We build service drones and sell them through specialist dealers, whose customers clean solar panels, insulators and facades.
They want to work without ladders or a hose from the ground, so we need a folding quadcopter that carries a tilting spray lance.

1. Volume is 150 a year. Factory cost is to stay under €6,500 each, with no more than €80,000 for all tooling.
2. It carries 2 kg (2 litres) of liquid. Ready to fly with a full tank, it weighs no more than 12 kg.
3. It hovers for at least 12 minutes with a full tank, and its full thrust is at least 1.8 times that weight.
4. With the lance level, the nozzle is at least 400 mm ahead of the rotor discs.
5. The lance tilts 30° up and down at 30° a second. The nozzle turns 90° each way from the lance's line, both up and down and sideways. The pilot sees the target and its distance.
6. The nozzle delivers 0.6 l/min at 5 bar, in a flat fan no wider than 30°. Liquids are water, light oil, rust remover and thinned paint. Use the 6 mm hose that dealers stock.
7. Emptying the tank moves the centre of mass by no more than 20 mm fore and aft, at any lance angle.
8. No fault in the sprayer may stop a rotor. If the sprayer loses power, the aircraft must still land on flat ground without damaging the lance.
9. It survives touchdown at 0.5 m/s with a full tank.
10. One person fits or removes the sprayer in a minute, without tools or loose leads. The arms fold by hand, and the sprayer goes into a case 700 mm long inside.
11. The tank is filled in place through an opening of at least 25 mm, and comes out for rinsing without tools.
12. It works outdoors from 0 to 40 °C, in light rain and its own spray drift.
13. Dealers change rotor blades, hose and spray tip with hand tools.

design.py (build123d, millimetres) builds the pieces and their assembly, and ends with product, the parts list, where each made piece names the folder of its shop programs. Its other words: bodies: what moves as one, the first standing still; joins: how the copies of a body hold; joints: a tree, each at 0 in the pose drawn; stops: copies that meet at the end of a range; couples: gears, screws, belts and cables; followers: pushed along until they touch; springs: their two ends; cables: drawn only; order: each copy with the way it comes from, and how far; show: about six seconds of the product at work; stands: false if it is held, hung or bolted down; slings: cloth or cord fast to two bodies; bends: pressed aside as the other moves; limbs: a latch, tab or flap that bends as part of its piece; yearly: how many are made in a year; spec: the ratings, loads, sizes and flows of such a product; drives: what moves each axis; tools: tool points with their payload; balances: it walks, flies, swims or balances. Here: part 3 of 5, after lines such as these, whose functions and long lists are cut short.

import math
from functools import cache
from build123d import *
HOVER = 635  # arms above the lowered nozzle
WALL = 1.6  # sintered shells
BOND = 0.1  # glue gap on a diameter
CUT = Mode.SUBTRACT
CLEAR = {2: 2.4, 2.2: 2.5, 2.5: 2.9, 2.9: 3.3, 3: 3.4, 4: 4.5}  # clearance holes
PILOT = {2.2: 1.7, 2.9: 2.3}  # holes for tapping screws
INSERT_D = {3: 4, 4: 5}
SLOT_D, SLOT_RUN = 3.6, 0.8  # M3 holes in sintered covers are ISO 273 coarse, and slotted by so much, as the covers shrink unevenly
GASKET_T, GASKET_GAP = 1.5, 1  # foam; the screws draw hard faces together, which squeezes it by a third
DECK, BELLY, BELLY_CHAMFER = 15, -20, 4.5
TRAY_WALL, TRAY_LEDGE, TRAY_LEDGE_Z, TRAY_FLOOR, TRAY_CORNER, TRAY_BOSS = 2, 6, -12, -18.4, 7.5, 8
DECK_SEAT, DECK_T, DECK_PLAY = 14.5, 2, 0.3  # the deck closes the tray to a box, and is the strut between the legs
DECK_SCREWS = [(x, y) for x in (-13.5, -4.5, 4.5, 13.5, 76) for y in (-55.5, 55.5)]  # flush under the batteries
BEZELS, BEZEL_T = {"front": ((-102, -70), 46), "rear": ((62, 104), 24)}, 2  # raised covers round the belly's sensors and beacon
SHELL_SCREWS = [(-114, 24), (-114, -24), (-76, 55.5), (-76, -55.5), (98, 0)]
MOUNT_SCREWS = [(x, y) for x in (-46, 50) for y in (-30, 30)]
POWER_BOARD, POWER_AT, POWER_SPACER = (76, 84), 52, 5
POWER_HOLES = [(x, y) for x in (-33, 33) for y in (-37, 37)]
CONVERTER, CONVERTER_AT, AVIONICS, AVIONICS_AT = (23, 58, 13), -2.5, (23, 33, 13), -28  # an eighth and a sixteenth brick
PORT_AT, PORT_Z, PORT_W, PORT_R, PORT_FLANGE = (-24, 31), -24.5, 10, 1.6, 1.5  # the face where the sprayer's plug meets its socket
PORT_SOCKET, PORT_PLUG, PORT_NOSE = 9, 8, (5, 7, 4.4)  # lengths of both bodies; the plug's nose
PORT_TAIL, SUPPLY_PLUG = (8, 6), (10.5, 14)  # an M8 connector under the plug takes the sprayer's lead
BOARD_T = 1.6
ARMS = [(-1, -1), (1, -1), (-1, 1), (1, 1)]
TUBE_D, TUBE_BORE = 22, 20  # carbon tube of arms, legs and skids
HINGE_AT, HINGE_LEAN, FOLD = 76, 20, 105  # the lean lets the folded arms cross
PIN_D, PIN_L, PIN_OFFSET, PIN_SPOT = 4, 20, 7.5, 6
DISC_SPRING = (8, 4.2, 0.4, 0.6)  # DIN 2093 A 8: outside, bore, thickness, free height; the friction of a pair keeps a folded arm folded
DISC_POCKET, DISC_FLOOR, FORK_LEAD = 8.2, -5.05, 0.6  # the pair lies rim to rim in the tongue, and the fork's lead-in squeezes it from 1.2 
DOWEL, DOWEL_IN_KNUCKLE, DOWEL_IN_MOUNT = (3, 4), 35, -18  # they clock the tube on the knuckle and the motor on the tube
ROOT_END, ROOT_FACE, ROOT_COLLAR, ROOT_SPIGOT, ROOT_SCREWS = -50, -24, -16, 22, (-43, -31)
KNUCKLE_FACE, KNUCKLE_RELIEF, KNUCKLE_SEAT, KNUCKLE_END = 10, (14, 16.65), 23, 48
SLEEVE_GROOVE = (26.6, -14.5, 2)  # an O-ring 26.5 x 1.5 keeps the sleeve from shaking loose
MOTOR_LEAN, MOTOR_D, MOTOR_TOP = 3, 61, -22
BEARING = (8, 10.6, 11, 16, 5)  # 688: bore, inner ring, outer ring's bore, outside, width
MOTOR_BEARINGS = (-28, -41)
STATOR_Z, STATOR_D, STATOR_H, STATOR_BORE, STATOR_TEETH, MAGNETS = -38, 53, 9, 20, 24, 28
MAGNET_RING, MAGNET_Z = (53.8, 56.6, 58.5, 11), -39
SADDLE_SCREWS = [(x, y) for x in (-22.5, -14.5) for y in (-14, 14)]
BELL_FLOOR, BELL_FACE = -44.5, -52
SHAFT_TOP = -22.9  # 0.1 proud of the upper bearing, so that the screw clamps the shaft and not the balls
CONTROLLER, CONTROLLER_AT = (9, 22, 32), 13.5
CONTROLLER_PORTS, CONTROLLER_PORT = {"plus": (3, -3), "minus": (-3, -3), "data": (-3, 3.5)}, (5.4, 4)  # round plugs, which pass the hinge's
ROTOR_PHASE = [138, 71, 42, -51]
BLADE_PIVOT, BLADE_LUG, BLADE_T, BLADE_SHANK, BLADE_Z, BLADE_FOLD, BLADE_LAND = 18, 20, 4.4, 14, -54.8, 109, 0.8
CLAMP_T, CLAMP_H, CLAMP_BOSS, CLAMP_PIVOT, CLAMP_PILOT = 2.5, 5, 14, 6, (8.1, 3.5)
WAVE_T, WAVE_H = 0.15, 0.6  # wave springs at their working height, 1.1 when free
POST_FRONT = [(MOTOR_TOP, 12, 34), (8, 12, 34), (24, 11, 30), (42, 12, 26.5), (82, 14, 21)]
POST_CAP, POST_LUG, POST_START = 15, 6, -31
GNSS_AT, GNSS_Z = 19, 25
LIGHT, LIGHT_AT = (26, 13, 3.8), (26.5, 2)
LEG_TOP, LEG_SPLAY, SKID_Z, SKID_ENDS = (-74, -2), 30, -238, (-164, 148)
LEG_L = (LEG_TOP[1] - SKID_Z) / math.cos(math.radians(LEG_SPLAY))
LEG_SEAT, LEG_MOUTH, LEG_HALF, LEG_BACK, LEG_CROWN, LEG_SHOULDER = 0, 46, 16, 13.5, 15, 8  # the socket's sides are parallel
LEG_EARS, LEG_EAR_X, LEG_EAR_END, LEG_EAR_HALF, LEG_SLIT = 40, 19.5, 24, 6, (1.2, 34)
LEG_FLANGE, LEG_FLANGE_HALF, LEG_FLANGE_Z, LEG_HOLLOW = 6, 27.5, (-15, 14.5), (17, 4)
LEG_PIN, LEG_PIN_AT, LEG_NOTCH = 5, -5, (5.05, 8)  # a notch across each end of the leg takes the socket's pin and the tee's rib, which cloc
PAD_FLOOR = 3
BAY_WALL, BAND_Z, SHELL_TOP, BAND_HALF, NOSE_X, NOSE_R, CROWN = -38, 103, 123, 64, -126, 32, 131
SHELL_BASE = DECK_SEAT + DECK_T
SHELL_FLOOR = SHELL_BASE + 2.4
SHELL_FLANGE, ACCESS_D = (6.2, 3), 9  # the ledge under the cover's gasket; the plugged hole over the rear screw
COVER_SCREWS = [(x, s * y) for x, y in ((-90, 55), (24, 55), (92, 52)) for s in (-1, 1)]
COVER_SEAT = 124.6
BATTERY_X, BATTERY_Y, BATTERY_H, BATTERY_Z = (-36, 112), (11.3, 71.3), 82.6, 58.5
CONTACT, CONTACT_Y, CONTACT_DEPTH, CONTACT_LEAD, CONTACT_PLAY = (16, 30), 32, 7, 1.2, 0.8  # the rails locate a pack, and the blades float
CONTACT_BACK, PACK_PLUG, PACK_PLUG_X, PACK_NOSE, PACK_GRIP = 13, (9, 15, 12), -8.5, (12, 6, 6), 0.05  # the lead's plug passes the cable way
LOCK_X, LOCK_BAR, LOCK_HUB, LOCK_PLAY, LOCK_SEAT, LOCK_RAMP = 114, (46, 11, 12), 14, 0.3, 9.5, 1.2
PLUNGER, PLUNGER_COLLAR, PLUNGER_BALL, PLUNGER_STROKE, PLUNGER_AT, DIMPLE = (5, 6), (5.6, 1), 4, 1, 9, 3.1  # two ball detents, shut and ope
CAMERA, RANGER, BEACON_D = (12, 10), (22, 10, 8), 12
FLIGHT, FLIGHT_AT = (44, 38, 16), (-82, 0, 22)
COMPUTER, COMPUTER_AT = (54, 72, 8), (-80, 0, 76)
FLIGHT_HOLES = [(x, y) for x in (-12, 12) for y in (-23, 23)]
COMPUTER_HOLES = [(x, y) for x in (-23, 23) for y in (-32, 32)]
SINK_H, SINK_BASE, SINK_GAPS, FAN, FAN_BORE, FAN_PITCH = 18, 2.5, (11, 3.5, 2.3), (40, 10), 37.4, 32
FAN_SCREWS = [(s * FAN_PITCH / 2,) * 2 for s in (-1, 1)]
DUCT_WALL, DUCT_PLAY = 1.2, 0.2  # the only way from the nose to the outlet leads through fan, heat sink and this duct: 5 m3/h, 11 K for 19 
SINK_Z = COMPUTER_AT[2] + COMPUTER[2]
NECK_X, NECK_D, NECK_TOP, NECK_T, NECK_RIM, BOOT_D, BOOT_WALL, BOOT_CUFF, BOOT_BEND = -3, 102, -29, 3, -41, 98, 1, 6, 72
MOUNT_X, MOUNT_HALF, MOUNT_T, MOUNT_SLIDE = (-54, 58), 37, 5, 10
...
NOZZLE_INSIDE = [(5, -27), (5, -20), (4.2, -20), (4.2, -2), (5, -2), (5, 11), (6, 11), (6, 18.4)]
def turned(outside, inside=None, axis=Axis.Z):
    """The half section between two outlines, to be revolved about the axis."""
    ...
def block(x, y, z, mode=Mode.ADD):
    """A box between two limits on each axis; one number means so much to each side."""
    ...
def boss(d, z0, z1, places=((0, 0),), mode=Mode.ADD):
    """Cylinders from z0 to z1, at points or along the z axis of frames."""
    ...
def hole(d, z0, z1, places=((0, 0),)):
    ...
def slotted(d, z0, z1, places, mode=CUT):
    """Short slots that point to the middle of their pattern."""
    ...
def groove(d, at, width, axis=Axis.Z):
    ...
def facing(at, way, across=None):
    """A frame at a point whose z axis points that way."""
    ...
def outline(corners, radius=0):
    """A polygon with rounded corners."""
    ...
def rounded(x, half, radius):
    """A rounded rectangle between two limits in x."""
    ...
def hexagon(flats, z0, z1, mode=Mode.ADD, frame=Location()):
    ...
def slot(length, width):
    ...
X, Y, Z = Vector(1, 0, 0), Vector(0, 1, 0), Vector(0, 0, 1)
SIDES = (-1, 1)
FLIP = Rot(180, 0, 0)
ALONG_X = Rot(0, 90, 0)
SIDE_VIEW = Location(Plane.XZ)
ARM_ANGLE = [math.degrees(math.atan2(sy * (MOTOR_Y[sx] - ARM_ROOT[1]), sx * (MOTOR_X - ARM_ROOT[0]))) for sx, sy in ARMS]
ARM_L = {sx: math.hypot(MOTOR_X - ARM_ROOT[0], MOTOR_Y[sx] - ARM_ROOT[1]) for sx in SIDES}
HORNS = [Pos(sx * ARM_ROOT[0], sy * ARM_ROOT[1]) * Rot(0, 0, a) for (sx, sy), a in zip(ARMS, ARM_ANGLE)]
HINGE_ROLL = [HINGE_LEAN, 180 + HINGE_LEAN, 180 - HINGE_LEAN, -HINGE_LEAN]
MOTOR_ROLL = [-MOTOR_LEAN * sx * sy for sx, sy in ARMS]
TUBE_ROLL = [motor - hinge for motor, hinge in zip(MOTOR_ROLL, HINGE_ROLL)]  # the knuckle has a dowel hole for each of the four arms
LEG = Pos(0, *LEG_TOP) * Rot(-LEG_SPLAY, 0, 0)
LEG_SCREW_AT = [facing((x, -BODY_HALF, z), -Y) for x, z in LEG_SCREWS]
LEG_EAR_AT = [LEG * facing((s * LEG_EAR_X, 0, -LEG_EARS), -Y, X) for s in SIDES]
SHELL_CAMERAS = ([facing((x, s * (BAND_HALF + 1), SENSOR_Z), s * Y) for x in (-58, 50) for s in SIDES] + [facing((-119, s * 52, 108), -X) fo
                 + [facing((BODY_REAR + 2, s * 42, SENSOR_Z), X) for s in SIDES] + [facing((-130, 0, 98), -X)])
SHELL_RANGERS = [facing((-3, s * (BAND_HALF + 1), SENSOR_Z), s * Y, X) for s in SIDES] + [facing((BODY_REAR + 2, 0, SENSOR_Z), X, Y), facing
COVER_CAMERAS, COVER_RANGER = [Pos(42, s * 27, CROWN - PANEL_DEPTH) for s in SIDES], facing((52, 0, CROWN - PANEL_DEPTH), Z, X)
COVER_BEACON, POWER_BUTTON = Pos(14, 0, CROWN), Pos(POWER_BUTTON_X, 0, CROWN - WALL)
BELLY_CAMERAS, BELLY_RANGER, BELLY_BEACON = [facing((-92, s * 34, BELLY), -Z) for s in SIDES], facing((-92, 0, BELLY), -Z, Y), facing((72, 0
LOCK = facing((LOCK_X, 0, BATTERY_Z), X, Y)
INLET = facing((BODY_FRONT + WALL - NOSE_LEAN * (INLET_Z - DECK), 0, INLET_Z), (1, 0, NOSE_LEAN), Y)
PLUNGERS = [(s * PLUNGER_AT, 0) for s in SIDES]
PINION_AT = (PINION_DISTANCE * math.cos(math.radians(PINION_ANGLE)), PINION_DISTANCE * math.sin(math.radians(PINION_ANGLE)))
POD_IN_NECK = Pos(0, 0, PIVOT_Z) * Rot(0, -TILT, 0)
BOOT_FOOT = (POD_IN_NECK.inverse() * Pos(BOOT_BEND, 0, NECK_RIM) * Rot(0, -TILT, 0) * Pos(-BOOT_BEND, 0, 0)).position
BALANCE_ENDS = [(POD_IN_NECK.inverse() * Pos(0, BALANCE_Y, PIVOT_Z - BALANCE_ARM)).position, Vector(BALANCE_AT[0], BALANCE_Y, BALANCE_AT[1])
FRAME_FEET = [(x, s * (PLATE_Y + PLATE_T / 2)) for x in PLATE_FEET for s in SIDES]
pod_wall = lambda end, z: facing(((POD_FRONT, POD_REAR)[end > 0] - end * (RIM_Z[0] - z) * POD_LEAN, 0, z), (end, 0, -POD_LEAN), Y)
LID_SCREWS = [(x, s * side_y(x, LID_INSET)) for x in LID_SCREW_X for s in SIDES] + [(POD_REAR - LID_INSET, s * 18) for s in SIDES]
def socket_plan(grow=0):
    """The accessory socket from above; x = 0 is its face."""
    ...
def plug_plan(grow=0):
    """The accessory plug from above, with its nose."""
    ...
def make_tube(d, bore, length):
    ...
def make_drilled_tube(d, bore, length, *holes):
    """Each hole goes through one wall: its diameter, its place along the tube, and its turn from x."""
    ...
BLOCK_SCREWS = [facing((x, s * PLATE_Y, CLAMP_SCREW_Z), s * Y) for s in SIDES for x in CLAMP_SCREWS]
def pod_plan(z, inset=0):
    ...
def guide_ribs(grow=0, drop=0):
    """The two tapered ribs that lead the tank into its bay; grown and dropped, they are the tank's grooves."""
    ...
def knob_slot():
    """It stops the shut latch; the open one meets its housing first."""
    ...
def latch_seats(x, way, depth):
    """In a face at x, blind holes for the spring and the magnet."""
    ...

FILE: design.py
@cache
def make_latch_housing():
    """The tunnel of a tank latch, with the seats of its spring and magnet."""
    floor = POD_BOTTOM + POD_WALL
    with BuildPart() as housing:
        block((HOUSING_X[0] + 0.3, HOUSING_X[1]), LATCH_HALF + 2, (floor, LATCH_Z[1] + 2))
        with BuildSketch(Plane.XY.offset(floor)):
            with Locations((HOUSING_SCREWS[0][0], 0)):
                SlotCenterToCenter(2 * HOUSING_SCREWS[1][1], 6, rotation=90)
        extrude(amount=7)
        block((LATCH_X[0], LATCH_END), LATCH_HALF + 0.25, (LATCH_Z[0], LATCH_Z[1] + 0.3), CUT)
        latch_seats(LATCH_END, X, LATCH_SEAT)
        extrude(knob_slot(), amount=LATCH_Z[0] - POD_BOTTOM, mode=CUT)
        hole(PILOT[2.2], floor, floor + 7, HOUSING_SCREWS)
    return housing.part


@cache
def make_pod_lid():
    low, neck = RIM_Z[1], [(BOOT_FOOT.X, 0)]
    with BuildPart() as lid:
        extrude(pod_plan(low + GASKET_GAP), amount=-low - GASKET_GAP)
        chamfer(lid.edges().group_by(Axis.Z)[-1], 4.5)
        with BuildPart(mode=CUT) as room:
            extrude(pod_plan(low - 1, 2.2), amount=1 - low - POD_WALL)
            chamfer(room.edges().group_by(Axis.Z)[-1], 3.2)
        slotted(9, low, -1, LID_SCREWS, Mode.ADD)
        slotted(6.3, LID_SEAT, 0, LID_SCREWS)
        slotted(SLOT_D, low, 0, LID_SCREWS)
        boss(NECK_D, -1, BOOT_FOOT.Z, neck)
        hole(BOOT_D + 2 * BOND, BOOT_FOOT.Z - BOOT_CUFF, BOOT_FOOT.Z, neck)
        hole(BOOT_D - 4, low, BOOT_FOOT.Z, neck)
        hole(LANCE_D + 0.6, POD_FRONT - 1, POD_FRONT + 7, [Pos(0, 0, LANCE_Z) * ALONG_X])
    return lid.part


@cache
def make_lid_gasket():
    with BuildPart() as gasket:
        extrude(pod_plan(0), amount=GASKET_T)
        extrude(pod_plan(0, GASKET_W), amount=GASKET_T, mode=CUT)
        block((POD_FRONT - 1, 0), 5, GASKET_T, CUT)
    return gasket.part


@cache
def make_foot(end):
    """A U that is open toward the tank, so that a thumb reaches the latch's slider."""
    middle, length = FEET[end]
    with BuildPart() as foot:
        with BuildSketch():
            RectangleRounded(length, FOOT_W, 8)
            with Locations((-math.copysign(FOOT_RIM, middle), 0)):
                RectangleRounded(length + 1, FOOT_W - 4 * FOOT_RIM, 4, mode=CUT)
        extrude(amount=FOOT_T)
    return foot.part


def make_front_foot():
    return make_foot("front")


def make_rear_foot():
    return make_foot("rear")


def lobe_plan(radius):
    """A drop that opens from the tank's far rear corner, and carries the filler."""
    with BuildSketch() as plan:
        with BuildLine():
            end = CenterArc((0, 0), radius, -90 - LOBE_TAPER, 180 + 2 * LOBE_TAPER)
            flanks = [PolarLine(end @ k, LOBE_RUN, direction=(end % k) * s) for k, s in enumerate(SIDES)]
            Line(flanks[0] @ 1, flanks[1] @ 1)
        make_face()
    return Pos(*FILLER_AT) * Rot(0, 0, LOBE_TURN) * plan.sketch


def tank_plan(share, inset):
    """A level section of the tank, at this share of its height: straight sides, bevelled corners, bowed ends and the lobe."""
    z, x, y, radius = (a + (b - a) * share for a, b in (TANK_Z, TANK_X, TANK_Y, LOBE_R))
    x, y, bevel = x - inset, y - inset, 18 - inset * 0.6
    with BuildSketch(Plane.XY.offset(z)) as plan:
        with BuildLine():
            for s in SIDES:
                Polyline((s * (x - bevel), 5 - y), (s * x, 5 - y + bevel * 0.8), (s * x, y - 5 - bevel * 0.8), (s * (x - bevel), y - 5))
                ThreePointArc((bevel - x, s * (y - 5)), (0, s * y), (x - bevel, s * (y - 5)))
        make_face()
        fillet(plan.vertices().filter_by(lambda corner: min(corner.X, corner.Y) < 0), 10 - inset)
        add(lobe_plan(radius - inset))
        fillet(plan.vertices().filter_by(lambda corner: 0 < corner.X < x + 1 and 0 < corner.Y < y), LOBE_BLEND + inset)
    return plan.sketch


TANK_MOUTHS = [((0, TANK_NECK_Y), TANK_NECK_D - NECK_LAND), (FILLER_AT, FILLER_D - NECK_LAND)]


def tank_body(inset=0):
    """The tank as it leaves the mould."""
    share = inset / (TANK_Z[1] - TANK_Z[0])
    with BuildPart() as body:
        loft([tank_plan(share, inset), tank_plan(1 - share, inset)])
        fillet(body.edges().group_by(Axis.Z)[0] + body.edges().group_by(Axis.Z)[-1], TANK_EDGE - inset)
        with BuildPart(mode=CUT) as notches:  # one for each latch
            for s in SIDES:
                block((s * (NOTCH_X - inset), s * 80), NOTCH_HALF + inset, (-160, NOTCH_Z + inset))
            fillet(notches.edges(), 0.5 + inset)
        add(guide_ribs(GUIDE_PLAY + inset, TANK_RISE), mode=CUT)
    return body.part


@cache
def make_tank():
    with BuildPart() as tank:
        add(tank_body())
        add(tank_body(TANK_WALL), mode=CUT)
        for at, d in TANK_MOUTHS:
            hole(d, TANK_Z[1] - 2 * TANK_WALL, TANK_Z[1], [at])
    return tank.part


@cache
def make_tank_cap():
    port, depth = CAP_PORT
    with BuildPart() as cap:
        revolve(turned(CAP_OUTSIDE, CAP_INSIDE + [(port, CAP_FLOOR), (port, CAP_FLOOR + depth), (CAP_WAY, CAP_FLOOR + depth), (CAP_WAY, CAP_OUTSIDE[-1][1])]))
        groove(*CAP_GROOVE)
        with BuildSketch(Plane.XY.offset(CAP_RIM + CAP_BAND)):
            with PolarLocations(CAP_FLUTE_AT, CAP_FLUTES):
                Circle(CAP_FLUTE_D / 2)
        extrude(amount=CAP_TOP - CAP_RIM, mode=CUT)
        hole(CAP_VENT[1], CAP_FLOOR, CAP_TOP, [(CAP_VENT[0], 0)])
    return cap.part


@cache
def make_tank_socket():
    with BuildPart() as socket:
        revolve(turned(SOCKET_OUTSIDE, SOCKET_INSIDE))
        groove(*SOCKET_GROOVE)
    return socket.part


@cache
def make_tank_latch():
    (nose, tail), (low, high) = LATCH_X, LATCH_Z
    with BuildPart() as latch:
        extrude(SIDE_VIEW * outline([(nose + 4, low), (tail, low), (tail, high), (nose, high), (nose, high - 2)]), amount=LATCH_HALF, both=True)
        latch_seats(tail, -X, LATCH_SPRING[2] - LATCH_TRAVEL - LATCH_SEAT)
        hole(INSERT_D[3], low, high, [(LATCH_KNOB, 0)])
    return latch.part


@cache
def make_latch_knob():
    (length, width), (face, back) = KNOB, KNOB_Z
    with BuildPart() as knob:
        extrude(Pos(0, 0, face) * rounded((-length / 2, length / 2), width / 2, 2), amount=back - face)
        extrude(Pos(0, 0, back) * slot(*KNOB_STEM), amount=LATCH_Z[0] - back)
        with GridLocations(3, 0, 3, 1):
            block(0.6, width / 2, (face, face + 0.8), CUT)
        hole(CLEAR[3], face, LATCH_Z[0])
        hole(6.2, face, KNOB_SEAT)
    return knob.part


def make_latch_spring():
    wire, outer, fitted, _ = LATCH_SPRING
    return make_tube(outer, outer - 2 * wire, fitted)


@cache
def make_board(size, holes, d):
    with BuildPart() as board:
        with BuildSketch():
            RectangleRounded(*size, 3)
            with Locations(*holes):
                Circle(d / 2, mode=CUT)
        extrude(amount=BOARD_T)
    return board.part


def make_power_board():
    return make_board(POWER_BOARD, tuple(POWER_HOLES), 3.2)


def make_spray_board():
    return make_board(SPRAY_BOARD, tuple(SPRAY_HOLES), 2.7)


# Sprayer: lance, head and wrist

def key_section(play=0):
    """A D, which fits one way up only."""
    d, flat = COUPLING_KEY
    with BuildSketch() as key:
        Circle((d - play) / 2)
        split(bisect_by=Plane.XZ.offset(play / 2 - flat))
        fillet([v for v in key.vertices() if v.Y > 1], 3.1 - play / 2)
    return Location(Plane.YZ) * key.sketch


@cache
def make_rear_lance_tube():
    """A hole for the ferrule's pin, and a notch for that of the block."""
    start, end = REAR_TUBE
    with BuildPart() as tube:
        add(make_drilled_tube(LANCE_D, LANCE_BORE, end - start, (LANCE_PIN_HOLE, LANCE_PIN_X["ferrule"] - start, 0)))
        extrude(facing((0, 0, end - start), X, Z) * slot(2 * (end - LANCE_PIN_X["block"]) + LANCE_PIN_HOLE, LANCE_PIN_HOLE), amount=LANCE_D, mode=CUT)
    return tube.part


def make_front_lance_tube():
    start, end = FRONT_TUBE
    return make_drilled_tube(LANCE_D, LANCE_BORE, end - start, (LANCE_PIN_HOLE, LANCE_PIN_X["spigot"] - start, 0), (HEAD_LUG + 0.2, HEAD_LUG_X - start, -90))


@cache
def make_lance_ferrule():
    with BuildPart() as ferrule:
        revolve(turned(FERRULE_OUTSIDE, FERRULE_INSIDE, Axis.X), Axis.X)
        extrude(Pos(COUPLING_FACE, 0) * key_section(), amount=COUPLING_DEPTH, dir=X, mode=CUT)
        hole(LANCE_PIN_HOLE, -LANCE_D, 0, [(LANCE_PIN_X["ferrule"], 0)])
    return ferrule.part


@cache
def make_lance_spigot():
    with BuildPart() as spigot:
        revolve(turned(SPIGOT_OUTSIDE, SPIGOT_INSIDE, Axis.X), Axis.X)
        with BuildPart(mode=CUT):
            block((COUPLING_FACE, COUPLING_FACE + COUPLING_DEPTH), LANCE_D, LANCE_D)
            extrude(Pos(COUPLING_FACE, 0) * key_section(0.06), amount=COUPLING_DEPTH, dir=X, mode=CUT)
        hole(LANCE_PIN_HOLE, -LANCE_D, 0, [(LANCE_PIN_X["spigot"], 0)])
    return spigot.part


@cache
def make_lance_nut():
    with BuildPart() as nut:
        revolve(turned(NUT_OUTSIDE, NUT_INSIDE, Axis.X), Axis.X)
    return nut.part


@cache
def make_lance_band():
    with BuildPart() as band:
        revolve(turned(BAND_OUTSIDE, LANCE_D + BOND, Axis.X), Axis.X)
    return band.part


@cache
def make_hose_clip():
    with BuildPart() as clip:
        with BuildSketch() as shape:
            Circle(LANCE_D / 2 + 0.1 + CLIP_RIM)
            with Locations((0, -CLIP_DROP)):
                Circle(HOSE_D / 2 + 0.25 + CLIP_RIM)
            with Locations((0, -CLIP_DROP / 2)):
                Rectangle(CLIP_WEB, CLIP_DROP)
            fillet([v for v in shape.vertices() if abs(abs(v.X) - CLIP_WEB / 2) < 0.01], 0.8)
            Circle(LANCE_D / 2 + 0.1, mode=CUT)
            with Locations((0, -CLIP_DROP)):
                Circle(HOSE_D / 2 + 0.25, mode=CUT)
        extrude(amount=CLIP_T)
    return clip.part


def head_side(inset):
    side = outline(HEAD_OUTLINE, HEAD_R).face()
    return SIDE_VIEW * (Face(side.outer_wire().offset_2d(-inset)) if inset else side)


def head_body(inset):
    with BuildPart() as body:
        extrude(head_side(inset), amount=HEAD_HALF - inset, both=True)
        fillet(body.edges().group_by(Axis.Y)[0] + body.edges().group_by(Axis.Y)[-1], 6 - inset)
    return body.part

def head_lip():
    """It stands on the left half and laps inside the right one, between the broad lands of the sensors' seats and the collar."""
    (thick, high), outer = HEAD_LIP, HEAD_WALL + HEAD_PLAY
    (_, upper), (eye_x, lower) = HEAD_EYES
    eye, collar = EYE[0] / 2 + 1.3 + HEAD_PLAY, HEAD_COLLAR[0] / 2 + HEAD_PLAY
    with BuildPart() as lip:
        extrude(head_side(HEAD_WALL / 2), amount=HEAD_WALL, dir=-Y)
        extrude(head_side(outer), amount=high, dir=Y)
        extrude(head_side(outer + thick), amount=high, both=True, mode=CUT)
        block((HEAD_OUTLINE[0][0], eye_x + EYE[1] + 1.5), high, (lower - eye, upper + eye), CUT)
        block((FRONT_TUBE[0] - 2, HEAD_COLLAR[1]), high, (LANCE_Z - collar, LANCE_Z + collar), CUT)
    return lip.part


def servo_cell(y, grow, radius=0):
    """A section round the wrist servo."""
    return Pos(WRIST_X, y, LANCE_Z) * SIDE_VIEW * rounded((-MICRO_AXIS - grow, MICRO[0] - MICRO_AXIS + grow), MICRO[1] / 2 + grow, radius)


@cache
def make_head_half(side):
    lance = [Pos(0, 0, LANCE_Z) * ALONG_X]
    eyes = [facing((x, 0, z), -X) for x, z in HEAD_EYES]
    screws = [facing((x, 0, z), Y) for x, z in HEAD_SCREWS]
    collar, mouth = HEAD_COLLAR
    with BuildPart() as half:
        add(head_body(0))
        loft([servo_cell(HEAD_HALF - 1, 3.4, 4), servo_cell(WRIST_SEAT + 1.2, 1.9, 2.5)])  # the wrist servo's housing on the far side
        add(head_body(HEAD_WALL), mode=CUT)
        extrude(servo_cell(0, HEAD_PLAY), amount=WRIST_SEAT, dir=Y, mode=CUT)
        boss(collar, FRONT_TUBE[0] - 1.5, mouth, lance)
        hole(LANCE_D + 2 * BOND, FRONT_TUBE[0], mouth, lance)
        hole(LANCE_BORE - 1, FRONT_TUBE[0] - 2, mouth, lance)
        boss(HEAD_LUG, LANCE_BORE / 2, LANCE_D / 2 + 1, [facing((HEAD_LUG_X, 0, LANCE_Z), -Y)])
        boss(EYE[0] + 2.6, -1.3, -EYE[1] - 1.2, eyes)
        hole(EYE[0] + 0.2, 2, -EYE[1], eyes)
        hole(5, 0, -EYE[1] - 2, eyes)
        hole(7, WRIST_SEAT, WRIST_SEAT + 2, [facing((WRIST_X, 0, LANCE_Z), Y)])
        hole(YAW_SOCKET[0] + 2 * BOND, 0, HEAD_HALF, [facing((WRIST_X, 0, LEAD_Z), Y)])
        boss(6.6, 1.3 - HEAD_HALF, HEAD_HALF - 1.3, screws)
        hole(PILOT[2.2], -9, 0, screws)
        hole(CLEAR[2.2], 0, 3, screws)
        hole(4.6, 3, HEAD_HALF, screws)
        split(bisect_by=Plane.XZ, keep=Keep.TOP if side < 0 else Keep.BOTTOM)
        if side < 0:
            add(head_lip())
    return half.part


def make_left_head_half():
    return make_head_half(-1)


def make_right_head_half():
    return make_head_half(1)


def cradle_box():
    return outline([(x, y) for x, y in zip(CRADLE_X + CRADLE_X[::-1], sorted(2 * CRADLE_Y))], 3)


def cradle_pocket():
    """Room for the yaw servo, with a notch for its output and one for its lead."""
    x, y = YAW_AT
    with BuildSketch() as shape:
        with Locations((x + MICRO_AXIS - MICRO[0] / 2, y - MICRO[2] / 2)):
            RectangleRounded(MICRO[0] + 0.1, MICRO[2] + 0.1, MICRO_R)
        with Locations(YAW_AT, (0, y - MICRO[2])):
            SlotCenterToCenter(4, 6.6, rotation=90)
    return shape.sketch


def cradle_flutes():
    with BuildSketch() as flutes:
        with Locations(*[(x, sum(CRADLE_Y) / 2) for x in CRADLE_FLUTES]):
            SlotOverall(*CRADLE_FLUTE[:2], rotation=90)
    return flutes.sketch


@cache
def make_wrist_cradle():
    """An arm on the wrist servo's output, with the yaw servo in its pocket; z = 0 faces the head."""
    with BuildPart() as cradle:
        with BuildSketch() as arm:
            add(cradle_box())
            with Locations((0, CRADLE_Y[0] / 2 + 2)):
                SlotCenterToCenter(CRADLE_Y[0] + 4, CRADLE_HUB, rotation=90)
            fillet([v for v in arm.vertices() if abs(v.Y - CRADLE_Y[0]) < 0.01 and abs(v.X) < CRADLE_HUB / 2 + 0.01], 2.6)
        extrude(amount=CRADLE_T)
        extrude(cradle_box(), amount=CRADLE_TOP)
        extrude(Pos(0, 0, CRADLE_T) * cradle_pocket(), amount=MICRO[1], mode=CUT)
        extrude(cradle_flutes(), amount=CRADLE_FLUTE[2], mode=CUT)
        hexagon(CRADLE_HEX, 0, CRADLE_T, CUT)
        hole(2, CRADLE_TOP - 6, CRADLE_TOP, CRADLE_SCREWS)
    return cradle.part


@cache
def make_cradle_cover():
    with BuildPart() as cover:
        extrude(cradle_box(), amount=CRADLE_COVER)
        hole(CLEAR[2], 0, CRADLE_COVER, CRADLE_SCREWS)
    return cover.part


BARREL = Pos(NOZZLE_X - YAW_AT[0], -NOZZLE_SIDE, NOZZLE_DROP - YAW_AT[1] - MICRO_COLLAR) * Rot(0, -90, 0)


@cache
def make_nozzle_holder():
    """About the yaw axis, z; the nozzle points to -x."""
    top = HOLDER_SEAT + 2
    with BuildPart() as holder:
        boss(12.6, NOZZLE_OUTSIDE[1][1], NOZZLE_OUTSIDE[-1][1] - 0.4, [BARREL])
        boss(10, 0, top)
        block(4.5, (-NOZZLE_SIDE, 0), (2.5, top))
        extrude(Pos(0, -NOZZLE_SIDE) * SIDE_VIEW * outline(HOLDER_LUG, 1), amount=2, both=True)
        hole(9.2, -30, 30, [BARREL])
        hexagon(YAW_HEX[0] + 0.04, 0, YAW_HEX[1] + 0.2, CUT)
        hole(CLEAR[2], 0, top)
        hole(4.4, HOLDER_SEAT, top)
    return holder.part


@cache
def make_nozzle_body():
    with BuildPart() as body:
        revolve(turned(NOZZLE_OUTSIDE, NOZZLE_INSIDE))
    return body.part


# Bought parts

HEADS = {"ISO4762": {2: (3.8, 2, 1.5), 2.5: (4.5, 2.5, 2), 3: (5.5, 3, 2.5), 4: (7, 4, 3)}, "ISO7380": {3: (5.7, 1.65, 2), 4: (7.6, 2.2, 2.5)},
         "ISO10642": {3: (6.72, 1.86, 2)}, "TAPPING": {2.2: (4.2, 1.8, 1.5), 2.9: (5.5, 2.4, 2)}}  # head, its height, key


@cache
def make_screw(kind, d, length):
    head, high, key = HEADS[kind][d]
    top = {"ISO4762": [(d, 0), (head, 0), (head, 0.9 * high), (0.9 * head, high)], "ISO10642": [(d, -high), (head, 0)]}.get(kind, [(d, 0), (head, 0), (head, 0.25 * high), (0.82 * head, 0.7 * high), (0.52 * head, high)])
    with BuildPart() as screw:
        revolve(turned([(0.76 * d, -length), (d, 0.12 * d - length)] + top))
        hexagon(key, top[-1][1] - 0.55 * high, top[-1][1], CUT)
    return screw.part


@cache
def make_shoulder_screw(d, length, thread, reach, head, high):
    with BuildPart() as screw:
        revolve(turned([(thread, -reach), (thread, 0), (d, 0), (d, length), (head, length), (head, length + high)]))
        hexagon(d / 2, length + high / 2, length + high, CUT)
    return screw.part


@cache
def make_insert(d, length):
    with BuildPart() as insert:
        revolve(turned([(INSERT_D[d], -length), (INSERT_D[d], 0)], d))
    return insert.part


@cache
def make_nut(d, flats, high):
    with BuildPart() as nut:
        hexagon(flats, 0, high)
        hole(d, 0, high)
    return nut.part


@cache
def make_round(*profile, bore=0):
    with BuildPart() as piece:
        revolve(turned(list(profile), bore))
    return piece.part


def make_dowel(d, length):
    return make_round((0.8 * d, 0), (d, 0.1 * d), (d, length - 0.1 * d), (0.8 * d, length))


@cache
def make_o_ring(bore, cord):
    with BuildPart() as ring:
        Torus((bore + cord) / 2, cord / 2)
    return ring.part


@cache
def make_wave_spring(outside, bore):
    rise = (WAVE_H - WAVE_T) / 2
    rim = lambda d: Edge.make_spline([Vector(d / 2, 0, rise - rise * math.cos(math.radians(3 * a))).rotate(Axis.Z, a) for a in range(0, 360, 10)], periodic=True)
    with BuildPart() as spring:
        extrude(Face.make_surface_from_curves(rim(bore), rim(outside)), amount=WAVE_T, dir=Z)
    return spring.part


@cache
def make_socket_circlip():
    inner, lug, gap = SOCKET_GROOVE[0] / 2, 3.6, 3.3
    with BuildPart() as ring:
        with BuildSketch():
            with Locations((0, 0.4)):
                Circle(inner + 1.8)
            with Locations((0, -inner)):
                Rectangle(3 * gap, 2 * lug)
            Circle(inner + lug, mode=Mode.INTERSECT)
            Circle(inner, mode=CUT)
            with Locations((0, -inner)):
                Rectangle(gap, 3 * lug, mode=CUT)
            with Locations(*[(s * gap, -8.4) for s in SIDES]):
                Circle(0.85, mode=CUT)
        extrude(amount=1)
    return ring.part


@cache
def make_disc_spring():
    outside, bore, thick, high = DISC_SPRING
    with BuildPart() as disc:
        revolve(turned([(outside, 0), (outside, thick)], [(bore, high - thick), (bore, high)]))
    return disc.part


@cache
def make_ball_plunger():
    """z = 0 is the collar's face; the ball stands out toward -z."""
    (d, length), (collar, high) = PLUNGER, PLUNGER_COLLAR
    with BuildPart() as body:
        revolve(turned([(collar, 0), (collar, high), (d, high), (d, length - 0.4), (d - 0.8, length)]))
        hole(PLUNGER_BALL - 0.4, 0, 0.1)
        hole(PLUNGER_BALL + 0.1, 0.1, PLUNGER_BALL)
    return body.part


@cache
def make_plunger_ball():
    with BuildPart() as ball:
        with Locations((0, 0, PLUNGER_BALL / 2 - PLUNGER_STROKE)):
            Sphere(PLUNGER_BALL / 2)
    return ball.part


def make_weld_neck(d, top):
    """z = 0 is the tank's roof, whose opening takes the pilot."""
    pilot = d - NECK_LAND - BOND
    return make_round((pilot - 1, -TANK_WALL), (pilot, 0.5 - TANK_WALL), (pilot, 0), (d, 0), (d, top - TANK_Z[1]), bore=d - NECK_LAND - 3)


def make_spring_anchor():
    """z = 0 is the middle of the neck."""
    (d, length), (neck, width), (head, high) = ANCHOR, ANCHOR_NECK, ANCHOR_HEAD
    end = width / 2 + high
    return make_round((d - 0.6, end - length), (d + 0.04, end - length + 0.6), (d + 0.04, -7.5), (d, -7), (d, -width / 2), (neck, -width / 4), (neck, width / 2), (head, width / 2), (head, end - 0.4), (head - 0.8, end))


def make_push_button():
    return make_round((12.1, -14), (12.1, 0), (15, 0), (15, 0.8), (10, 0.8), (9, 1.8))


@cache
def make_accessory_socket():
    """It hangs through the tray's floor, and faces aft."""
    length, width, high = PORT_NOSE
    with BuildPart() as socket:
        extrude(Pos(0, 0, NECK_TOP + 0.5) * socket_plan(), amount=TRAY_FLOOR + 3 - NECK_TOP)
        extrude(Pos(0, 0, TRAY_FLOOR) * socket_plan(PORT_FLANGE), amount=PORT_FLANGE)
        extrude(facing((0, 0, PORT_Z), X, Y) * slot(width + 0.5, high + 0.5), amount=-length - 0.5, mode=CUT)
    return socket.part


@cache
def make_accessory_plug():
    """It stands up through the neck plate; the sprayer's slide in the keyholes pushes its nose home."""
    (length, width, high), under = PORT_NOSE, NECK_TOP - NECK_T
    with BuildPart() as plug:
        extrude(facing((1, 0, PORT_Z), X, Y) * slot(width, high), amount=-length - 1)
        chamfer(plug.edges().group_by(Axis.X)[0], 0.8)
        extrude(Pos(0, 0, under) * plug_plan(), amount=NECK_T)
        extrude(Pos(0, 0, under) * plug_plan(PORT_FLANGE), amount=-PORT_FLANGE)
        extrude(Pos(0, 0, NECK_TOP) * rounded((0.3, PORT_PLUG), PORT_W / 2, PORT_R), amount=BELLY - 0.8 - NECK_TOP)
        boss(PORT_TAIL[0], under - PORT_FLANGE - PORT_TAIL[1], under)
    return plug.part


@cache
def make_cable_plug(d, length, bore, depth):
    """A round plug with a union nut; z = 0 is the nut's mouth."""
    with BuildPart() as plug:
        revolve(turned([(d - 0.6, 0), (d, 0.3), (d, depth + 2), (d - 1, depth + 2), (0.6 * d, length)]))
        hole(bore, 0, depth)
    return plug.part


def make_yaw_socket():
    """z = 0 is the face of its flange that bears on the head."""
    (d, inside, outside), (flange, high) = YAW_SOCKET, YAW_FLANGE
    return make_round((d - 0.6, -inside), (d, 0.3 - inside), (d, 0), (flange, 0), (flange, high), (d, high), (d, outside))


def make_access_plug():
    return make_round((ACCESS_D - 1, -3.5), (ACCESS_D + 0.3, -2.5), (ACCESS_D + 0.3, 0), (ACCESS_D + 3, 0), (ACCESS_D + 2, 1.2))


@cache
def make_lance_connector(length, nose):
    """z = 0 is the mating face: the plug (1) has a nose before it, the socket (-1) a hollow behind it."""
    d, deep, flat = PLUG_NOSE
    play = 0.1 if nose < 0 else 0
    with BuildSketch() as section:
        Circle(d / 2 + play)
        split(bisect_by=Plane.YZ.offset(-flat - play))
    with BuildPart() as half:
        boss(COUPLING_WAY - BOND, 0, length)
        extrude(section.sketch, amount=deep, dir=-nose * Z, mode=CUT if nose < 0 else Mode.ADD)
    return half.part


@cache
def make_motor_controller():
    d, length = CONTROLLER_PORT
    ports = [facing((-CONTROLLER[0] / 2, y, z - MOTOR_TOP), -X) for y, z in CONTROLLER_PORTS.values()]
    with BuildPart() as controller:
        add(make_module(CONTROLLER))
        boss(d, 0, length, ports)
        hole(3.5, 0, length, ports)
    return controller.part


@cache
def make_camera(d, length):
    with BuildPart() as camera:
        revolve(turned([(d, -length), (d, 0), (d - 2, 0), (d - 4, -1.2), (d - 7, -0.7), (0, -0.6)], [(0, -length)]))
    return camera.part


@cache
def make_ranger():
    with BuildPart() as ranger:
        extrude(slot(*RANGER[:2]), amount=-RANGER[2])
        hole(7.5, -0.8, 0, [(s * 5.5, 0) for s in SIDES])
    return ranger.part


@cache
def make_beacon():
    with BuildPart() as beacon:
        boss(BEACON_D, -5, 8)
        fillet(beacon.edges().group_by(Axis.Z)[-1], BEACON_D / 2 - 0.5)
    return beacon.part


@cache
def make_module(size, holes=(), d=0):
    """An electronic unit in its case; with holes, on a base plate."""
    with BuildPart() as unit:
        if holes:
            reach = max(y for _, y in holes)
            extrude(rounded((-size[0] / 2, size[0] / 2), reach + 4, 3), amount=BOARD_T)
            hole(d, 0, BOARD_T, holes)
        extrude(rounded((-size[0] / 2, size[0] / 2), min(size[1] / 2, reach - 4) if holes else size[1] / 2, 1.4), amount=size[2])
    return unit.part


@cache
def make_heat_sink():
    with BuildPart() as sink:
        block(FAN[0] / 2, FAN[0] / 2, (0, SINK_H))
        count, pitch, gap = SINK_GAPS
        with GridLocations(0, pitch, 1, count):
            block(FAN[0] / 2, gap / 2, (SINK_BASE, SINK_H), CUT)
        boss(6, SINK_BASE, SINK_H, FAN_SCREWS)
        hole(3, SINK_BASE, SINK_H, FAN_SCREWS)
    return sink.part


@cache
def make_fan():
    with BuildPart() as fan:
        extrude(rounded((-FAN[0] / 2, FAN[0] / 2), FAN[0] / 2, 3.4), amount=FAN[1])
        hole(FAN_BORE, 0, FAN[1])
        boss(21, 0, FAN[1] - 0.5)
        with PolarLocations(14.5, 3):
            block(5, 1.8, (0, 2))
        with Locations(*[Rot(0, 0, 360 / 7 * k) * Pos(14, 0, 6) * Rot(35, 0, 0) for k in range(7)]):
            Box(7.6, 8, 0.8)
        with GridLocations(FAN_PITCH, FAN_PITCH, 2, 2):
            Hole(1.75)
    return fan.part


@cache
def make_pitch_servo():
    """z = 0 is the face of the ears that bears on the frame plate."""
    ends = (-SERVO_AXIS, SERVO[0] - SERVO_AXIS)
    with BuildPart() as case:
        extrude(Pos(0, 0, SERVO_TOP) * rounded(ends, SERVO[1] / 2, 2), amount=-SERVO[2])
        extrude(rounded((ends[0] - 7.5, ends[1] + 7.5), SERVO[1] / 2 - 0.5, 2), amount=-SERVO_EAR)
        boss(13, SERVO_TOP, SERVO_TOP + 0.3)
        hole(8.1, SERVO_TOP - 5, SERVO_TOP + 1)
        hole(CLEAR[3], -SERVO_EAR, 0, SERVO_HOLES)
    return case.part


@cache
def make_servo_output(d, collar, flats, length, screw):
    """z = 0 is the shoulder under the hexagon."""
    with BuildPart() as output:
        boss(d, -collar, 0)
        hexagon(flats, 0, length)
        hole(screw, length - 2.6 * screw - 1, length)
    return output.part


@cache
def make_micro_servo():
    """z = 0 is the case's top, round the output."""
    with BuildPart() as case:
        block((-MICRO_AXIS, MICRO[0] - MICRO_AXIS), MICRO[1] / 2, (-MICRO[2], 0))
        fillet(case.edges().filter_by(Axis.Y), MICRO_R)
        hole(6.1, -4, 0)
    return case.part


@cache
def make_encoder():
    with BuildPart() as encoder:
        extrude(rounded((-14, 14), 9, 3), amount=1.6)
        boss(14, 0, 5)
        hole(CLEAR[2], 0, 2, [(-x, y) for x, y in ENCODER_HOLES])
    return encoder.part


@cache
def make_pump():
    with BuildPart() as pump:
        extrude(rounded((-28, 28), 28, 4), amount=PUMP_BASE)
        hole(CLEAR[2.9], 0, PUMP_BASE, PUMP_HOLES)
        extrude(Pos(0, 34, 21) * SIDE_VIEW * rounded((-19, 19), 19, 5), amount=32)
        boss(34, -2, 38, [Pos(0, 0, 21) * SIDE_VIEW])
        boss(PUSH_IN, 40, 52, [(s * 10, 22) for s in SIDES])
        hole(HOSE_D, 40, 52, [(s * 10, 22) for s in SIDES])
    return pump.part


@cache
def make_filler_cap():
    """z = 0 is the liner's face, which seals on the neck."""
    d, skirt, top = FILLER_CAP
    with BuildPart() as cap:
        revolve(turned([(d - 0.8, -skirt), (d - 0.8, top - 0.6), (d - 2, top)], [(FILLER_D, -skirt), (FILLER_D, 0), (0, 0), (0, top)]))
        with PolarLocations(d / 2 - 0.5, FILLER_RIBS):
            block(0.5, 0.7, (-skirt, top - 0.6))
    return cap.part


@cache
def make_dip_barb():
    flats, high = BARB_HEX
    with BuildPart() as barb:
        revolve(turned([(CAP_PORT[0], -5), (CAP_PORT[0], 0), (4.2, 0), (4.2, high + 5), (4.8, high + 5), (3.8, high + 9)]))
        hexagon(flats, 0, high)
        hole(CAP_WAY, -5, high + 9)
    return barb.part


@cache
def make_outlet_valve():
    (flats, high), port = OUTLET_VALVE, CAP_PORT[0]
    with BuildPart() as valve:
        boss(port, -5, 0)
        hexagon(flats, 0, high)
        hole(port, high - 6.5, high)
        hole(CAP_WAY, -5, high)
    return valve.part


def make_pickup_strainer():
    """z = 0 is the shoulder that the dip tube meets."""
    d, length = STRAINER
    return make_round((3.8, -8), (4.8, -4), (4.2, -4), (4.2, 0), (d - 3, 0), (d, 2), (d, length - 2), (d - 3, length), bore=CAP_WAY)


@cache
def make_valve():
    with BuildPart() as valve:
        extrude(rounded((-16.5, 16.5), 10.5, 2), amount=2)
        hole(CLEAR[2.2], 0, 2, VALVE_HOLES)
        block(9.5, 9.5, (0, 13))
        boss(19, 13, 35)
        boss(PUSH_IN, -22, 22, [Pos(0, 0, 7.5) * ALONG_X])
        for s in SIDES:
            hole(HOSE_D, s * 10, s * 22, [Pos(0, 0, 7.5) * ALONG_X])
        hole(3, -22, 22, [Pos(0, 0, 7.5) * ALONG_X])
    return valve.part


@cache
def make_elbow():
    out = [Pos(0, 0, 9.5) * ALONG_X]
    with BuildPart() as elbow:
        boss(5, -4, 0)
        hexagon(8, 0, 3)
        boss(7, 3, 9.5)
        boss(10.4, -5, 18, out)
        hole(HOSE_D, 5, 18, out)
        hole(2.5, 0, 6, out)
        hole(2.5, -4, 10.5)
    return elbow.part


@cache
def make_bulkhead():
    with BuildPart() as union:
        revolve(turned([(9.6, -15), (9.6, -12), (12, -12), (12, 0), (11, 0), (11, 12), (9.6, 12), (9.6, 15)], [(HOSE_D, -15), (HOSE_D, -2), (4, -2), (4, 2), (HOSE_D, 2), (HOSE_D, 15)]))
        with BuildSketch():
            RegularPolygon(7.5, 6, major_radius=False)
            Circle(3.5, mode=CUT)
        extrude(amount=5)
    return union.part


@cache
def make_hose_fitting():
    with BuildPart() as fitting:
        boss(5, -4, 0)
        hexagon(10, 0, 4)
        revolve(turned([(10, 4), (10, 12), (8, 12), (8, 13), (14, 13), (14, 14.3)]))
        hole(HOSE_D, 3, 14.3)
        hole(2.5, -4, 3)
    return fitting.part


@cache
def make_spray_tip():
    with BuildPart() as tip:
        boss(6, -5, 0)
        hexagon(10, 0, 4.5)
        boss(9.6, 4.5, 10.3)
        hole(3, -5, 7.5)
        hole(0.9, 7, 10.3)
        extrude(SIDE_VIEW * outline([(0, 8.3), (1, 10.4), (-1, 10.4)]), amount=6, both=True, mode=CUT)  # the slit that spreads the 25 degree fan
    return tip.part


# Where each copy stands. Screws, pins and sensors go in along their own -z.

AIR = Pos(0, 0, HOVER)
HINGES = [AIR * horn * Pos(HINGE_AT, 0) * Rot(roll, 0, 0) for horn, roll in zip(HORNS, HINGE_ROLL)]
TUBES = [hinge * Rot(roll, 0, 0) for hinge, roll in zip(HINGES, TUBE_ROLL)]
MOTORS = [AIR * horn * Pos(ARM_L[sx], 0) * Rot(roll, 0, 0) for horn, roll, (sx, _) in zip(HORNS, MOTOR_ROLL, ARMS)]
ROTORS = [motor * Rot(0, 0, phase - angle) for motor, phase, angle in zip(MOTORS, ROTOR_PHASE, ARM_ANGLE)]
BLADES = [rotor * Rot(0, 0, turn) * Pos(BLADE_PIVOT, 0, BLADE_Z) for rotor in ROTORS for turn in (0, 180)]
FLANKS = [AIR, AIR * Rot(0, 0, 180)]
SKID_Y = -LEG_TOP[0] + LEG_L * math.sin(math.radians(LEG_SPLAY))
SKIDS = [AIR * Pos(0, s * SKID_Y, SKID_Z) for s in SIDES]
PACKS = [AIR * Pos(0, 0, BATTERY_Z) * Rot(turn, 0, 0) for turn in (180, 0)]
NECK = AIR * Pos(NECK_X, 0)
PIVOT = NECK * Pos(0, 0, PIVOT_Z) * SIDE_VIEW
POD = NECK * POD_IN_NECK
LANCE = POD * Pos(0, 0, LANCE_Z)
SERVO_SEAT = POD * Pos(PINION_AT[0], -PLATE_Y - PLATE_T, PINION_AT[1]) * Rot(-90, 0, 0)
PINION = SERVO_SEAT * Pos(0, 0, PLATE_Y + PLATE_T - POST_Y - GEAR_W) * Rot(0, 0, -PINION_ANGLE - 180 / PINION_TEETH)
ENCODER = POD * Pos(0, PLATE_Y + PLATE_T) * SIDE_VIEW * Rot(0, 180, 0)
SPOUT = POD * Pos(0, TANK_NECK_Y)
DIP = SPOUT * Pos(0, 0, CAP_FLOOR) * FLIP
DIP_START = OUTLET_VALVE[1] + BARB_HEX[1] + 0.5
CONTACTS = [AIR * Pos(BAY_WALL, s * CONTACT_Y, BATTERY_Z) for s in SIDES]
SUPPLY_SEAT = AIR * Pos(*PORT_AT, NECK_TOP - NECK_T - PORT_FLANGE) * FLIP
YAW_SEAT = POD * facing((WRIST_X, HEAD_HALF, LEAD_Z), Y)
PLUNGER_SEATS = [AIR * LOCK * Pos(*at, LOCK_PLAY) for at in PLUNGERS]
LATCHES = [POD * Rot(0, 0, turn) for turn in (180, 0)]
WRIST = POD * Pos(WRIST_X, 0, LANCE_Z)
CRADLE = WRIST * Rot(0, -NOZZLE_ANGLE, 0) * facing((0, WRIST_SEAT + MICRO_COLLAR, 0), Y, X)
YAW = CRADLE * facing((*YAW_AT, CRADLE_T + MICRO[1] / 2), Y, X)
HOLDER = YAW * Pos(0, 0, MICRO_COLLAR)
NOZZLE = HOLDER * BARREL
SINK_SEAT = AIR * Pos(*COMPUTER_AT[:2], SINK_Z)
FAN_SEAT = SINK_SEAT * Pos(0, 0, SINK_H + DUCT_WALL)
FRONT, REAR = MOTORS[0::2], MOTORS[1::2]
UNDER = BELLY - MOUNT_T


def spread(frames, points, z=0, turn=Rot(0, 0, 0)):
    """In each frame, a place at each point or inner frame, z along its axis."""
    return [f * (p if isinstance(p, Location) else Pos(*p)) * Pos(0, 0, z) * turn for f in (frames if isinstance(frames, list) else [frames]) for p in points]


MIDDLE = [(0, 0)]
PLACES = {
    "Chassis": [AIR], "Deck plate": [AIR * Pos(0, 0, DECK_SEAT)], "Body shell": [AIR], "Battery frame": [AIR], "Top cover": [AIR], "Battery": PACKS,
    "Shell screw": spread(AIR, SHELL_SCREWS, SHELL_FLOOR), "Deck screw": spread(AIR, DECK_SCREWS, SHELL_BASE), "Access plug": spread(AIR, SHELL_SCREWS[-1:], BAND_Z + WALL),
    "Deck gasket": [AIR * Pos(0, 0, DECK_SEAT - GASKET_GAP)], "Shell gasket": [AIR * Pos(0, 0, SHELL_BASE)], "Cover gasket": [AIR * Pos(0, 0, SHELL_TOP - GASKET_GAP)],
    "Front bezel": [AIR * Pos(0, 0, BELLY - BEZEL_T)], "Rear bezel": [AIR * Pos(0, 0, BELLY - BEZEL_T)], "Inlet mat": [AIR * INLET], "Power button": [AIR * POWER_BUTTON],
    "Cover insert": spread(AIR, COVER_SCREWS, SHELL_TOP), "Cover screw": spread(AIR, COVER_SCREWS, COVER_SEAT),
    "Battery contact": CONTACTS, "Battery plug": spread(CONTACTS, [(PACK_PLUG_X, 0)], -CONTACT[1] / 2),
    "Lock insert": [AIR * LOCK], "Battery lock": [AIR * LOCK], "Lock washer": [AIR * LOCK * Pos(0, 0, LOCK_SEAT)], "Lock screw": [AIR * LOCK],
    "Lock plunger": PLUNGER_SEATS, "Lock plunger ball": PLUNGER_SEATS,
    "Power board": [AIR * Pos(POWER_AT, 0, TRAY_LEDGE_Z + POWER_SPACER)],
    "Power board spacer": spread(AIR * Pos(POWER_AT, 0), POWER_HOLES, TRAY_LEDGE_Z),
    "Power board screw": spread(AIR * Pos(POWER_AT, 0), POWER_HOLES, TRAY_LEDGE_Z + POWER_SPACER + BOARD_T),
    "Converter": [AIR * Pos(CONVERTER_AT, 0, TRAY_FLOOR)], "Avionics converter": [AIR * Pos(AVIONICS_AT, 0, TRAY_FLOOR)],
    "Accessory socket": [AIR * Pos(*PORT_AT)], "Accessory plug": [AIR * Pos(*PORT_AT)], "Supply plug": [SUPPLY_SEAT],
    "Flight controller": [AIR * Pos(FLIGHT_AT)], "Flight controller screw": spread(AIR * Pos(FLIGHT_AT), FLIGHT_HOLES, BOARD_T),
    "Vision computer": [AIR * Pos(COMPUTER_AT)], "Computer screw": spread(AIR * Pos(COMPUTER_AT), COMPUTER_HOLES, BOARD_T),
    "Heat sink": [SINK_SEAT], "Air duct": [SINK_SEAT], "Fan": [FAN_SEAT], "Fan screw": spread(FAN_SEAT, FAN_SCREWS, FAN[1]),
    "Vision camera": spread(AIR, SHELL_CAMERAS + COVER_CAMERAS + BELLY_CAMERAS),
    "Infrared ranger": spread(AIR, SHELL_RANGERS + [COVER_RANGER, BELLY_RANGER]), "Beacon": spread(AIR, [COVER_BEACON, BELLY_BEACON * Pos(0, 0, -1)]),
    "Left arm root": HINGES[:2], "Right arm root": HINGES[2:], "Arm knuckle": HINGES, "Lock sleeve": HINGES,
    "Root screw": spread(spread(AIR, HORNS), [(HINGE_AT + x, 0) for x in ROOT_SCREWS], -DECK, FLIP),
    "Sleeve ring": spread(HINGES, [(SLEEVE_GROOVE[1] + SLEEVE_GROOVE[2] / 2, 0)], 0, ALONG_X), "Hinge pin": spread(HINGES, [(0, PIN_OFFSET)], -PIN_L / 2),
    "Hinge disc spring": spread(HINGES, [Pos(0, PIN_OFFSET, DISC_FLOOR - DISC_SPRING[3]) * Rot(turn, 0, 0) for turn in (0, 180)]),
    "Front arm tube": spread(TUBES[0::2], [(KNUCKLE_SEAT, 0)], 0, ALONG_X), "Rear arm tube": spread(TUBES[1::2], [(KNUCKLE_SEAT, 0)], 0, ALONG_X),
    "Knuckle dowel": spread(TUBES, [(DOWEL_IN_KNUCKLE, 0)], DOWEL[1] - TUBE_D / 2, FLIP), "Mount dowel": spread(MOTORS, [(DOWEL_IN_MOUNT, 0)], -TUBE_BORE / 2 - DOWEL[1]),
    "Motor mount": MOTORS, "Motor stator": spread(MOTORS, MIDDLE, STATOR_Z), "Motor controller": spread(MOTORS, [(CONTROLLER_AT, 0)], MOTOR_TOP),
    "Motor bearing outer": spread(MOTORS, [(0, 0, z) for z in MOTOR_BEARINGS]), "Motor bearing inner": spread(MOTORS, [(0, 0, z) for z in MOTOR_BEARINGS]),
    "Bearing spacer": spread(MOTORS, MIDDLE, MOTOR_BEARINGS[1] + BEARING[4]),
    "Motor bell": ROTORS, "Motor shaft": ROTORS, "Magnet ring": spread(ROTORS, MIDDLE, MAGNET_Z),
    "Shaft washer": spread(ROTORS, MIDDLE, SHAFT_TOP), "Shaft screw": spread(ROTORS, MIDDLE, SHAFT_TOP + 0.8),
    "Blade clamp": spread(ROTORS, MIDDLE, BELL_FACE - CLAMP_H), "Blade washer": spread(BLADES, MIDDLE, BLADE_T / 2),
    "Blade screw": spread(BLADES, MIDDLE, -BLADE_T / 2 - CLAMP_T, FLIP),
    "Left-hand blade": BLADES[:2] + BLADES[6:], "Right-hand blade": BLADES[2:6],
    "Front post": FRONT, "Rear post": REAR, "Post screw": spread(MOTORS, SADDLE_SCREWS, POST_LUG),
    "Navigation light": spread(MOTORS, [facing((LIGHT_AT[0], 0, LIGHT_AT[1]), X, Z)]),

    "Radio antenna": spread(FRONT, [(POST_FRONT[-1][1], 0)], POST_FRONT[-1][0] - 2, FLIP),
    "Satellite antenna": spread(REAR, [(GNSS_AT, 0)], GNSS_Z), "Antenna cap": spread(REAR, [(GNSS_AT, 0)], GNSS_Z),
    "Leg socket": FLANKS, "Leg socket screw": spread(FLANKS, LEG_SCREW_AT, LEG_FLANGE),
    "Leg clamp screw": spread(FLANKS, LEG_EAR_AT, LEG_EAR_HALF), "Leg pin": spread(FLANKS, [LEG * Pos(-LEG_HALF, 0, LEG_PIN_AT) * ALONG_X]),
    "Leg tube": spread(FLANKS, [LEG], -LEG_SEAT, FLIP), "Skid tee": spread(FLANKS, [LEG], -LEG_L),
    "Skid tube": spread(SKIDS, [(SKID_ENDS[0] + PAD_FLOOR, 0)], 0, ALONG_X),
    "Skid pad": spread(SKIDS, [facing((x, 0, 0), s * X) for s, x in zip(SIDES, SKID_ENDS)]),
    "Quick mount": [AIR], "Mount screw": spread(AIR, MOUNT_SCREWS, UNDER, FLIP),
    "Mount latch": [NECK * Pos(0, 0, UNDER)], "Mount latch screw": spread(NECK, [(x, 0) for x in LEAF_SCREWS], UNDER - LEAF_T, FLIP),
    "Neck plate": [NECK], "Mount stud": spread(NECK, STUDS), "Stud nut": spread(NECK, STUDS, NECK_TOP - NECK_T, FLIP),
    "Catch pin": [NECK * Pos(CATCH_AT, 0, NECK_TOP - NECK_T)],
    "Boot": [NECK * Pos(BOOT_BEND, 0, NECK_RIM) * Rot(0, -TILT / 2, 0)],
    "Roll fork": [NECK], "Fork screw": spread(NECK, FORK_SCREWS, NECK_TOP), "Roll pin": [NECK * Pos(-FORK_X, 0, ROLL_Z) * ALONG_X],
    "Gimbal post": [NECK], "Roll bush": spread(NECK, [facing((s * POST_HALF, 0, ROLL_Z), s * X) for s in SIDES]),
    "Roll buffer": spread(NECK, BUFFERS, WING_Z[1] - BUFFER_SEAT),
    "Pitch axle": [PIVOT * FLIP], "Encoder magnet": [PIVOT * FLIP * Pos(0, 0, AXLE_OUTSIDE[-1][1] - MAGNET[1])],
    "Pitch wheel": [PIVOT * Pos(0, 0, POST_Y)], "Wheel screw": spread(PIVOT, WHEEL_SCREWS, POST_Y + WHEEL_SEAT),
    "Pitch bearing outer": spread(POD, [facing((0, s * PLATE_Y, 0), s * Y) for s in SIDES]), "Pitch bearing inner": spread(POD, [facing((0, s * PLATE_Y, 0), s * Y) for s in SIDES]),
    "Left frame plate": [POD * Pos(0, -PLATE_Y) * SIDE_VIEW], "Right frame plate": [POD * Pos(0, PLATE_Y) * SIDE_VIEW],
    "Lance block": [LANCE], "Lance block screw": spread(LANCE, BLOCK_SCREWS, PLATE_T), "Pinch screw": spread(LANCE, [PINCH_AT], PINCH_SEAT),
    "Pitch stop pin": [POD * facing((0, STOP_PIN[1] - PLATE_Y - PLATE_T, -WHEEL_HOLE_AT), -Y)],
    "Balance spring": [POD * facing(BALANCE_ENDS[0], BALANCE_ENDS[1] - BALANCE_ENDS[0])], "Spring anchor": [POD * facing(end, -s * Y) for end, s in zip(BALANCE_ENDS, SIDES)],
    "Pitch servo": [SERVO_SEAT], "Pitch servo output": [PINION], "Pitch pinion": [PINION],
    "Pinion washer": [PINION * Pos(0, 0, GEAR_W)], "Pinion screw": [PINION * Pos(0, 0, GEAR_W + 0.5)],
    "Servo screw": spread(SERVO_SEAT, SERVO_HOLES, -SERVO_EAR, FLIP),
    "Pitch encoder": [ENCODER], "Encoder screw": spread(ENCODER, ENCODER_HOLES, 1.6),
    "Pod shell": [POD], "Pod rim": [POD], "Pod lid": [POD], "Lid gasket": [POD * Pos(0, 0, RIM_Z[1])],
    "Frame screw": spread(POD, FRAME_FEET, PLATE_BOTTOM - FOOT_SEAT, FLIP),
    "Lid insert": spread(POD, LID_SCREWS, RIM_Z[1]), "Lid screw": spread(POD, LID_SCREWS, LID_SEAT),
    "Front foot": [POD * Pos(FEET["front"][0], 0, POD_BOTTOM) * FLIP], "Rear foot": [POD * Pos(FEET["rear"][0], 0, POD_BOTTOM) * FLIP],
    "Spray board": [POD * Pos(SPRAY_AT)], "Spray board screw": spread(POD * Pos(SPRAY_AT), SPRAY_HOLES, BOARD_T),
    "Pump": [POD * Pos(PUMP_AT) * Rot(0, 0, 180)], "Pump screw": spread(POD * Pos(PUMP_AT), PUMP_HOLES, PUMP_BASE),
    "Shut-off valve": [POD * Pos(VALVE_AT)], "Valve screw": spread(POD * Pos(VALVE_AT), VALVE_HOLES, 2),
    "Nose union": [POD * pod_wall(-1, HOSE_Z)], "Union nut": [POD * pod_wall(-1, HOSE_Z) * Pos(0, 0, -POD_WALL) * FLIP],
    "Stop button": [POD * pod_wall(1, BUTTON_Z)], "Breather plug": [POD * pod_wall(1, BREATHER_Z)],
    "Tank socket": [SPOUT], "Socket circlip": [SPOUT * Pos(0, 0, SOCKET_GROOVE[1])], "Socket elbow": [SPOUT * Pos(0, 0, SOCKET_OUTSIDE[-1][1])],
    "Tank": [POD], "Tank cap": [SPOUT], "Filler cap": [POD * Pos(*FILLER_AT, FILLER_TOP)],
    "Tank neck": [SPOUT * Pos(0, 0, TANK_Z[1])], "Filler neck": [POD * Pos(*FILLER_AT, TANK_Z[1])],
    "Outlet valve": [DIP], "Dip barb": [DIP * Pos(0, 0, OUTLET_VALVE[1])], "Dip tube": [DIP * Pos(0, 0, DIP_START)], "Pickup strainer": [DIP * Pos(0, 0, DIP_START + DIP_L)], "Vent valve": [DIP * Pos(CAP_VENT[0], 0)],
    "Cap seal": [DIP], "Spigot seal": [SPOUT * Pos(0, 0, CAP_GROOVE[1] + CAP_GROOVE[2] / 2)],
    "Latch housing": LATCHES, "Housing screw": spread(LATCHES, HOUSING_SCREWS, POD_BOTTOM, FLIP),
    "Tank latch": LATCHES, "Latch spring": spread(LATCHES, [facing((LATCH_END + LATCH_SEAT, -LATCH_SIDE, LATCH_MID), -X)]),
    "Latch magnet": spread(LATCHES, [facing((LATCH_X[1], LATCH_SIDE, LATCH_MID), -X)]), "Housing magnet": spread(LATCHES, [facing((LATCH_END, LATCH_SIDE, LATCH_MID), X)]),
    "Latch insert": spread(LATCHES, [(LATCH_KNOB, 0)], LATCH_Z[0], FLIP), "Latch knob": spread(LATCHES, [(LATCH_KNOB, 0)]), "Latch screw": spread(LATCHES, [(LATCH_KNOB, 0)], KNOB_SEAT, FLIP),
    "Rear lance tube": [LANCE * Pos(REAR_TUBE[0], 0) * ALONG_X], "Front lance tube": [LANCE * Pos(FRONT_TUBE[0], 0) * ALONG_X],
    "Lance ferrule": [LANCE], "Lance spigot": [LANCE], "Lance nut": [LANCE], "Lance band": [LANCE], "Lance nut ring": [LANCE * Pos(NUT_RING_AT, 0) * ALONG_X],
    "Lance socket": [LANCE * Pos(COUPLING_FACE + COUPLING_DEPTH, 0) * ALONG_X], "Lance plug": [LANCE * facing((SPIGOT_INSIDE[-1][1], 0, 0), -X, -Z)],
    "Lance pin": [LANCE * Pos(x, 0, LANCE_PIN[1] - flush) * FLIP for x, flush in zip(LANCE_PIN_X.values(), (CLAMP_HALF, FERRULE_OUTSIDE[-2][0] / 2, LANCE_D / 2))],
    "Hose clip": spread(LANCE, [facing((x - CLIP_T / 2, 0, 0), X, Y) for x in CLIPS]),
    "Left head half": [POD], "Right head half": [POD], "Head screw": spread(POD, [facing((x, 3, z), Y) for x, z in HEAD_SCREWS]),
    "Aiming camera": [POD * facing((HEAD_EYES[0][0], 0, HEAD_EYES[0][1]), -X)], "Range sensor": [POD * facing((HEAD_EYES[1][0], 0, HEAD_EYES[1][1]), -X)],
    "Lance bung": [LANCE * Pos(FRONT_TUBE[0], 0) * ALONG_X], "Yaw socket": [YAW_SEAT], "Yaw plug": [YAW_SEAT * Pos(0, 0, YAW_FLANGE[1])],
    "Wrist servo": [WRIST * facing((0, WRIST_SEAT, 0), Y, X)], "Wrist servo output": [CRADLE], "Wrist cradle": [CRADLE],
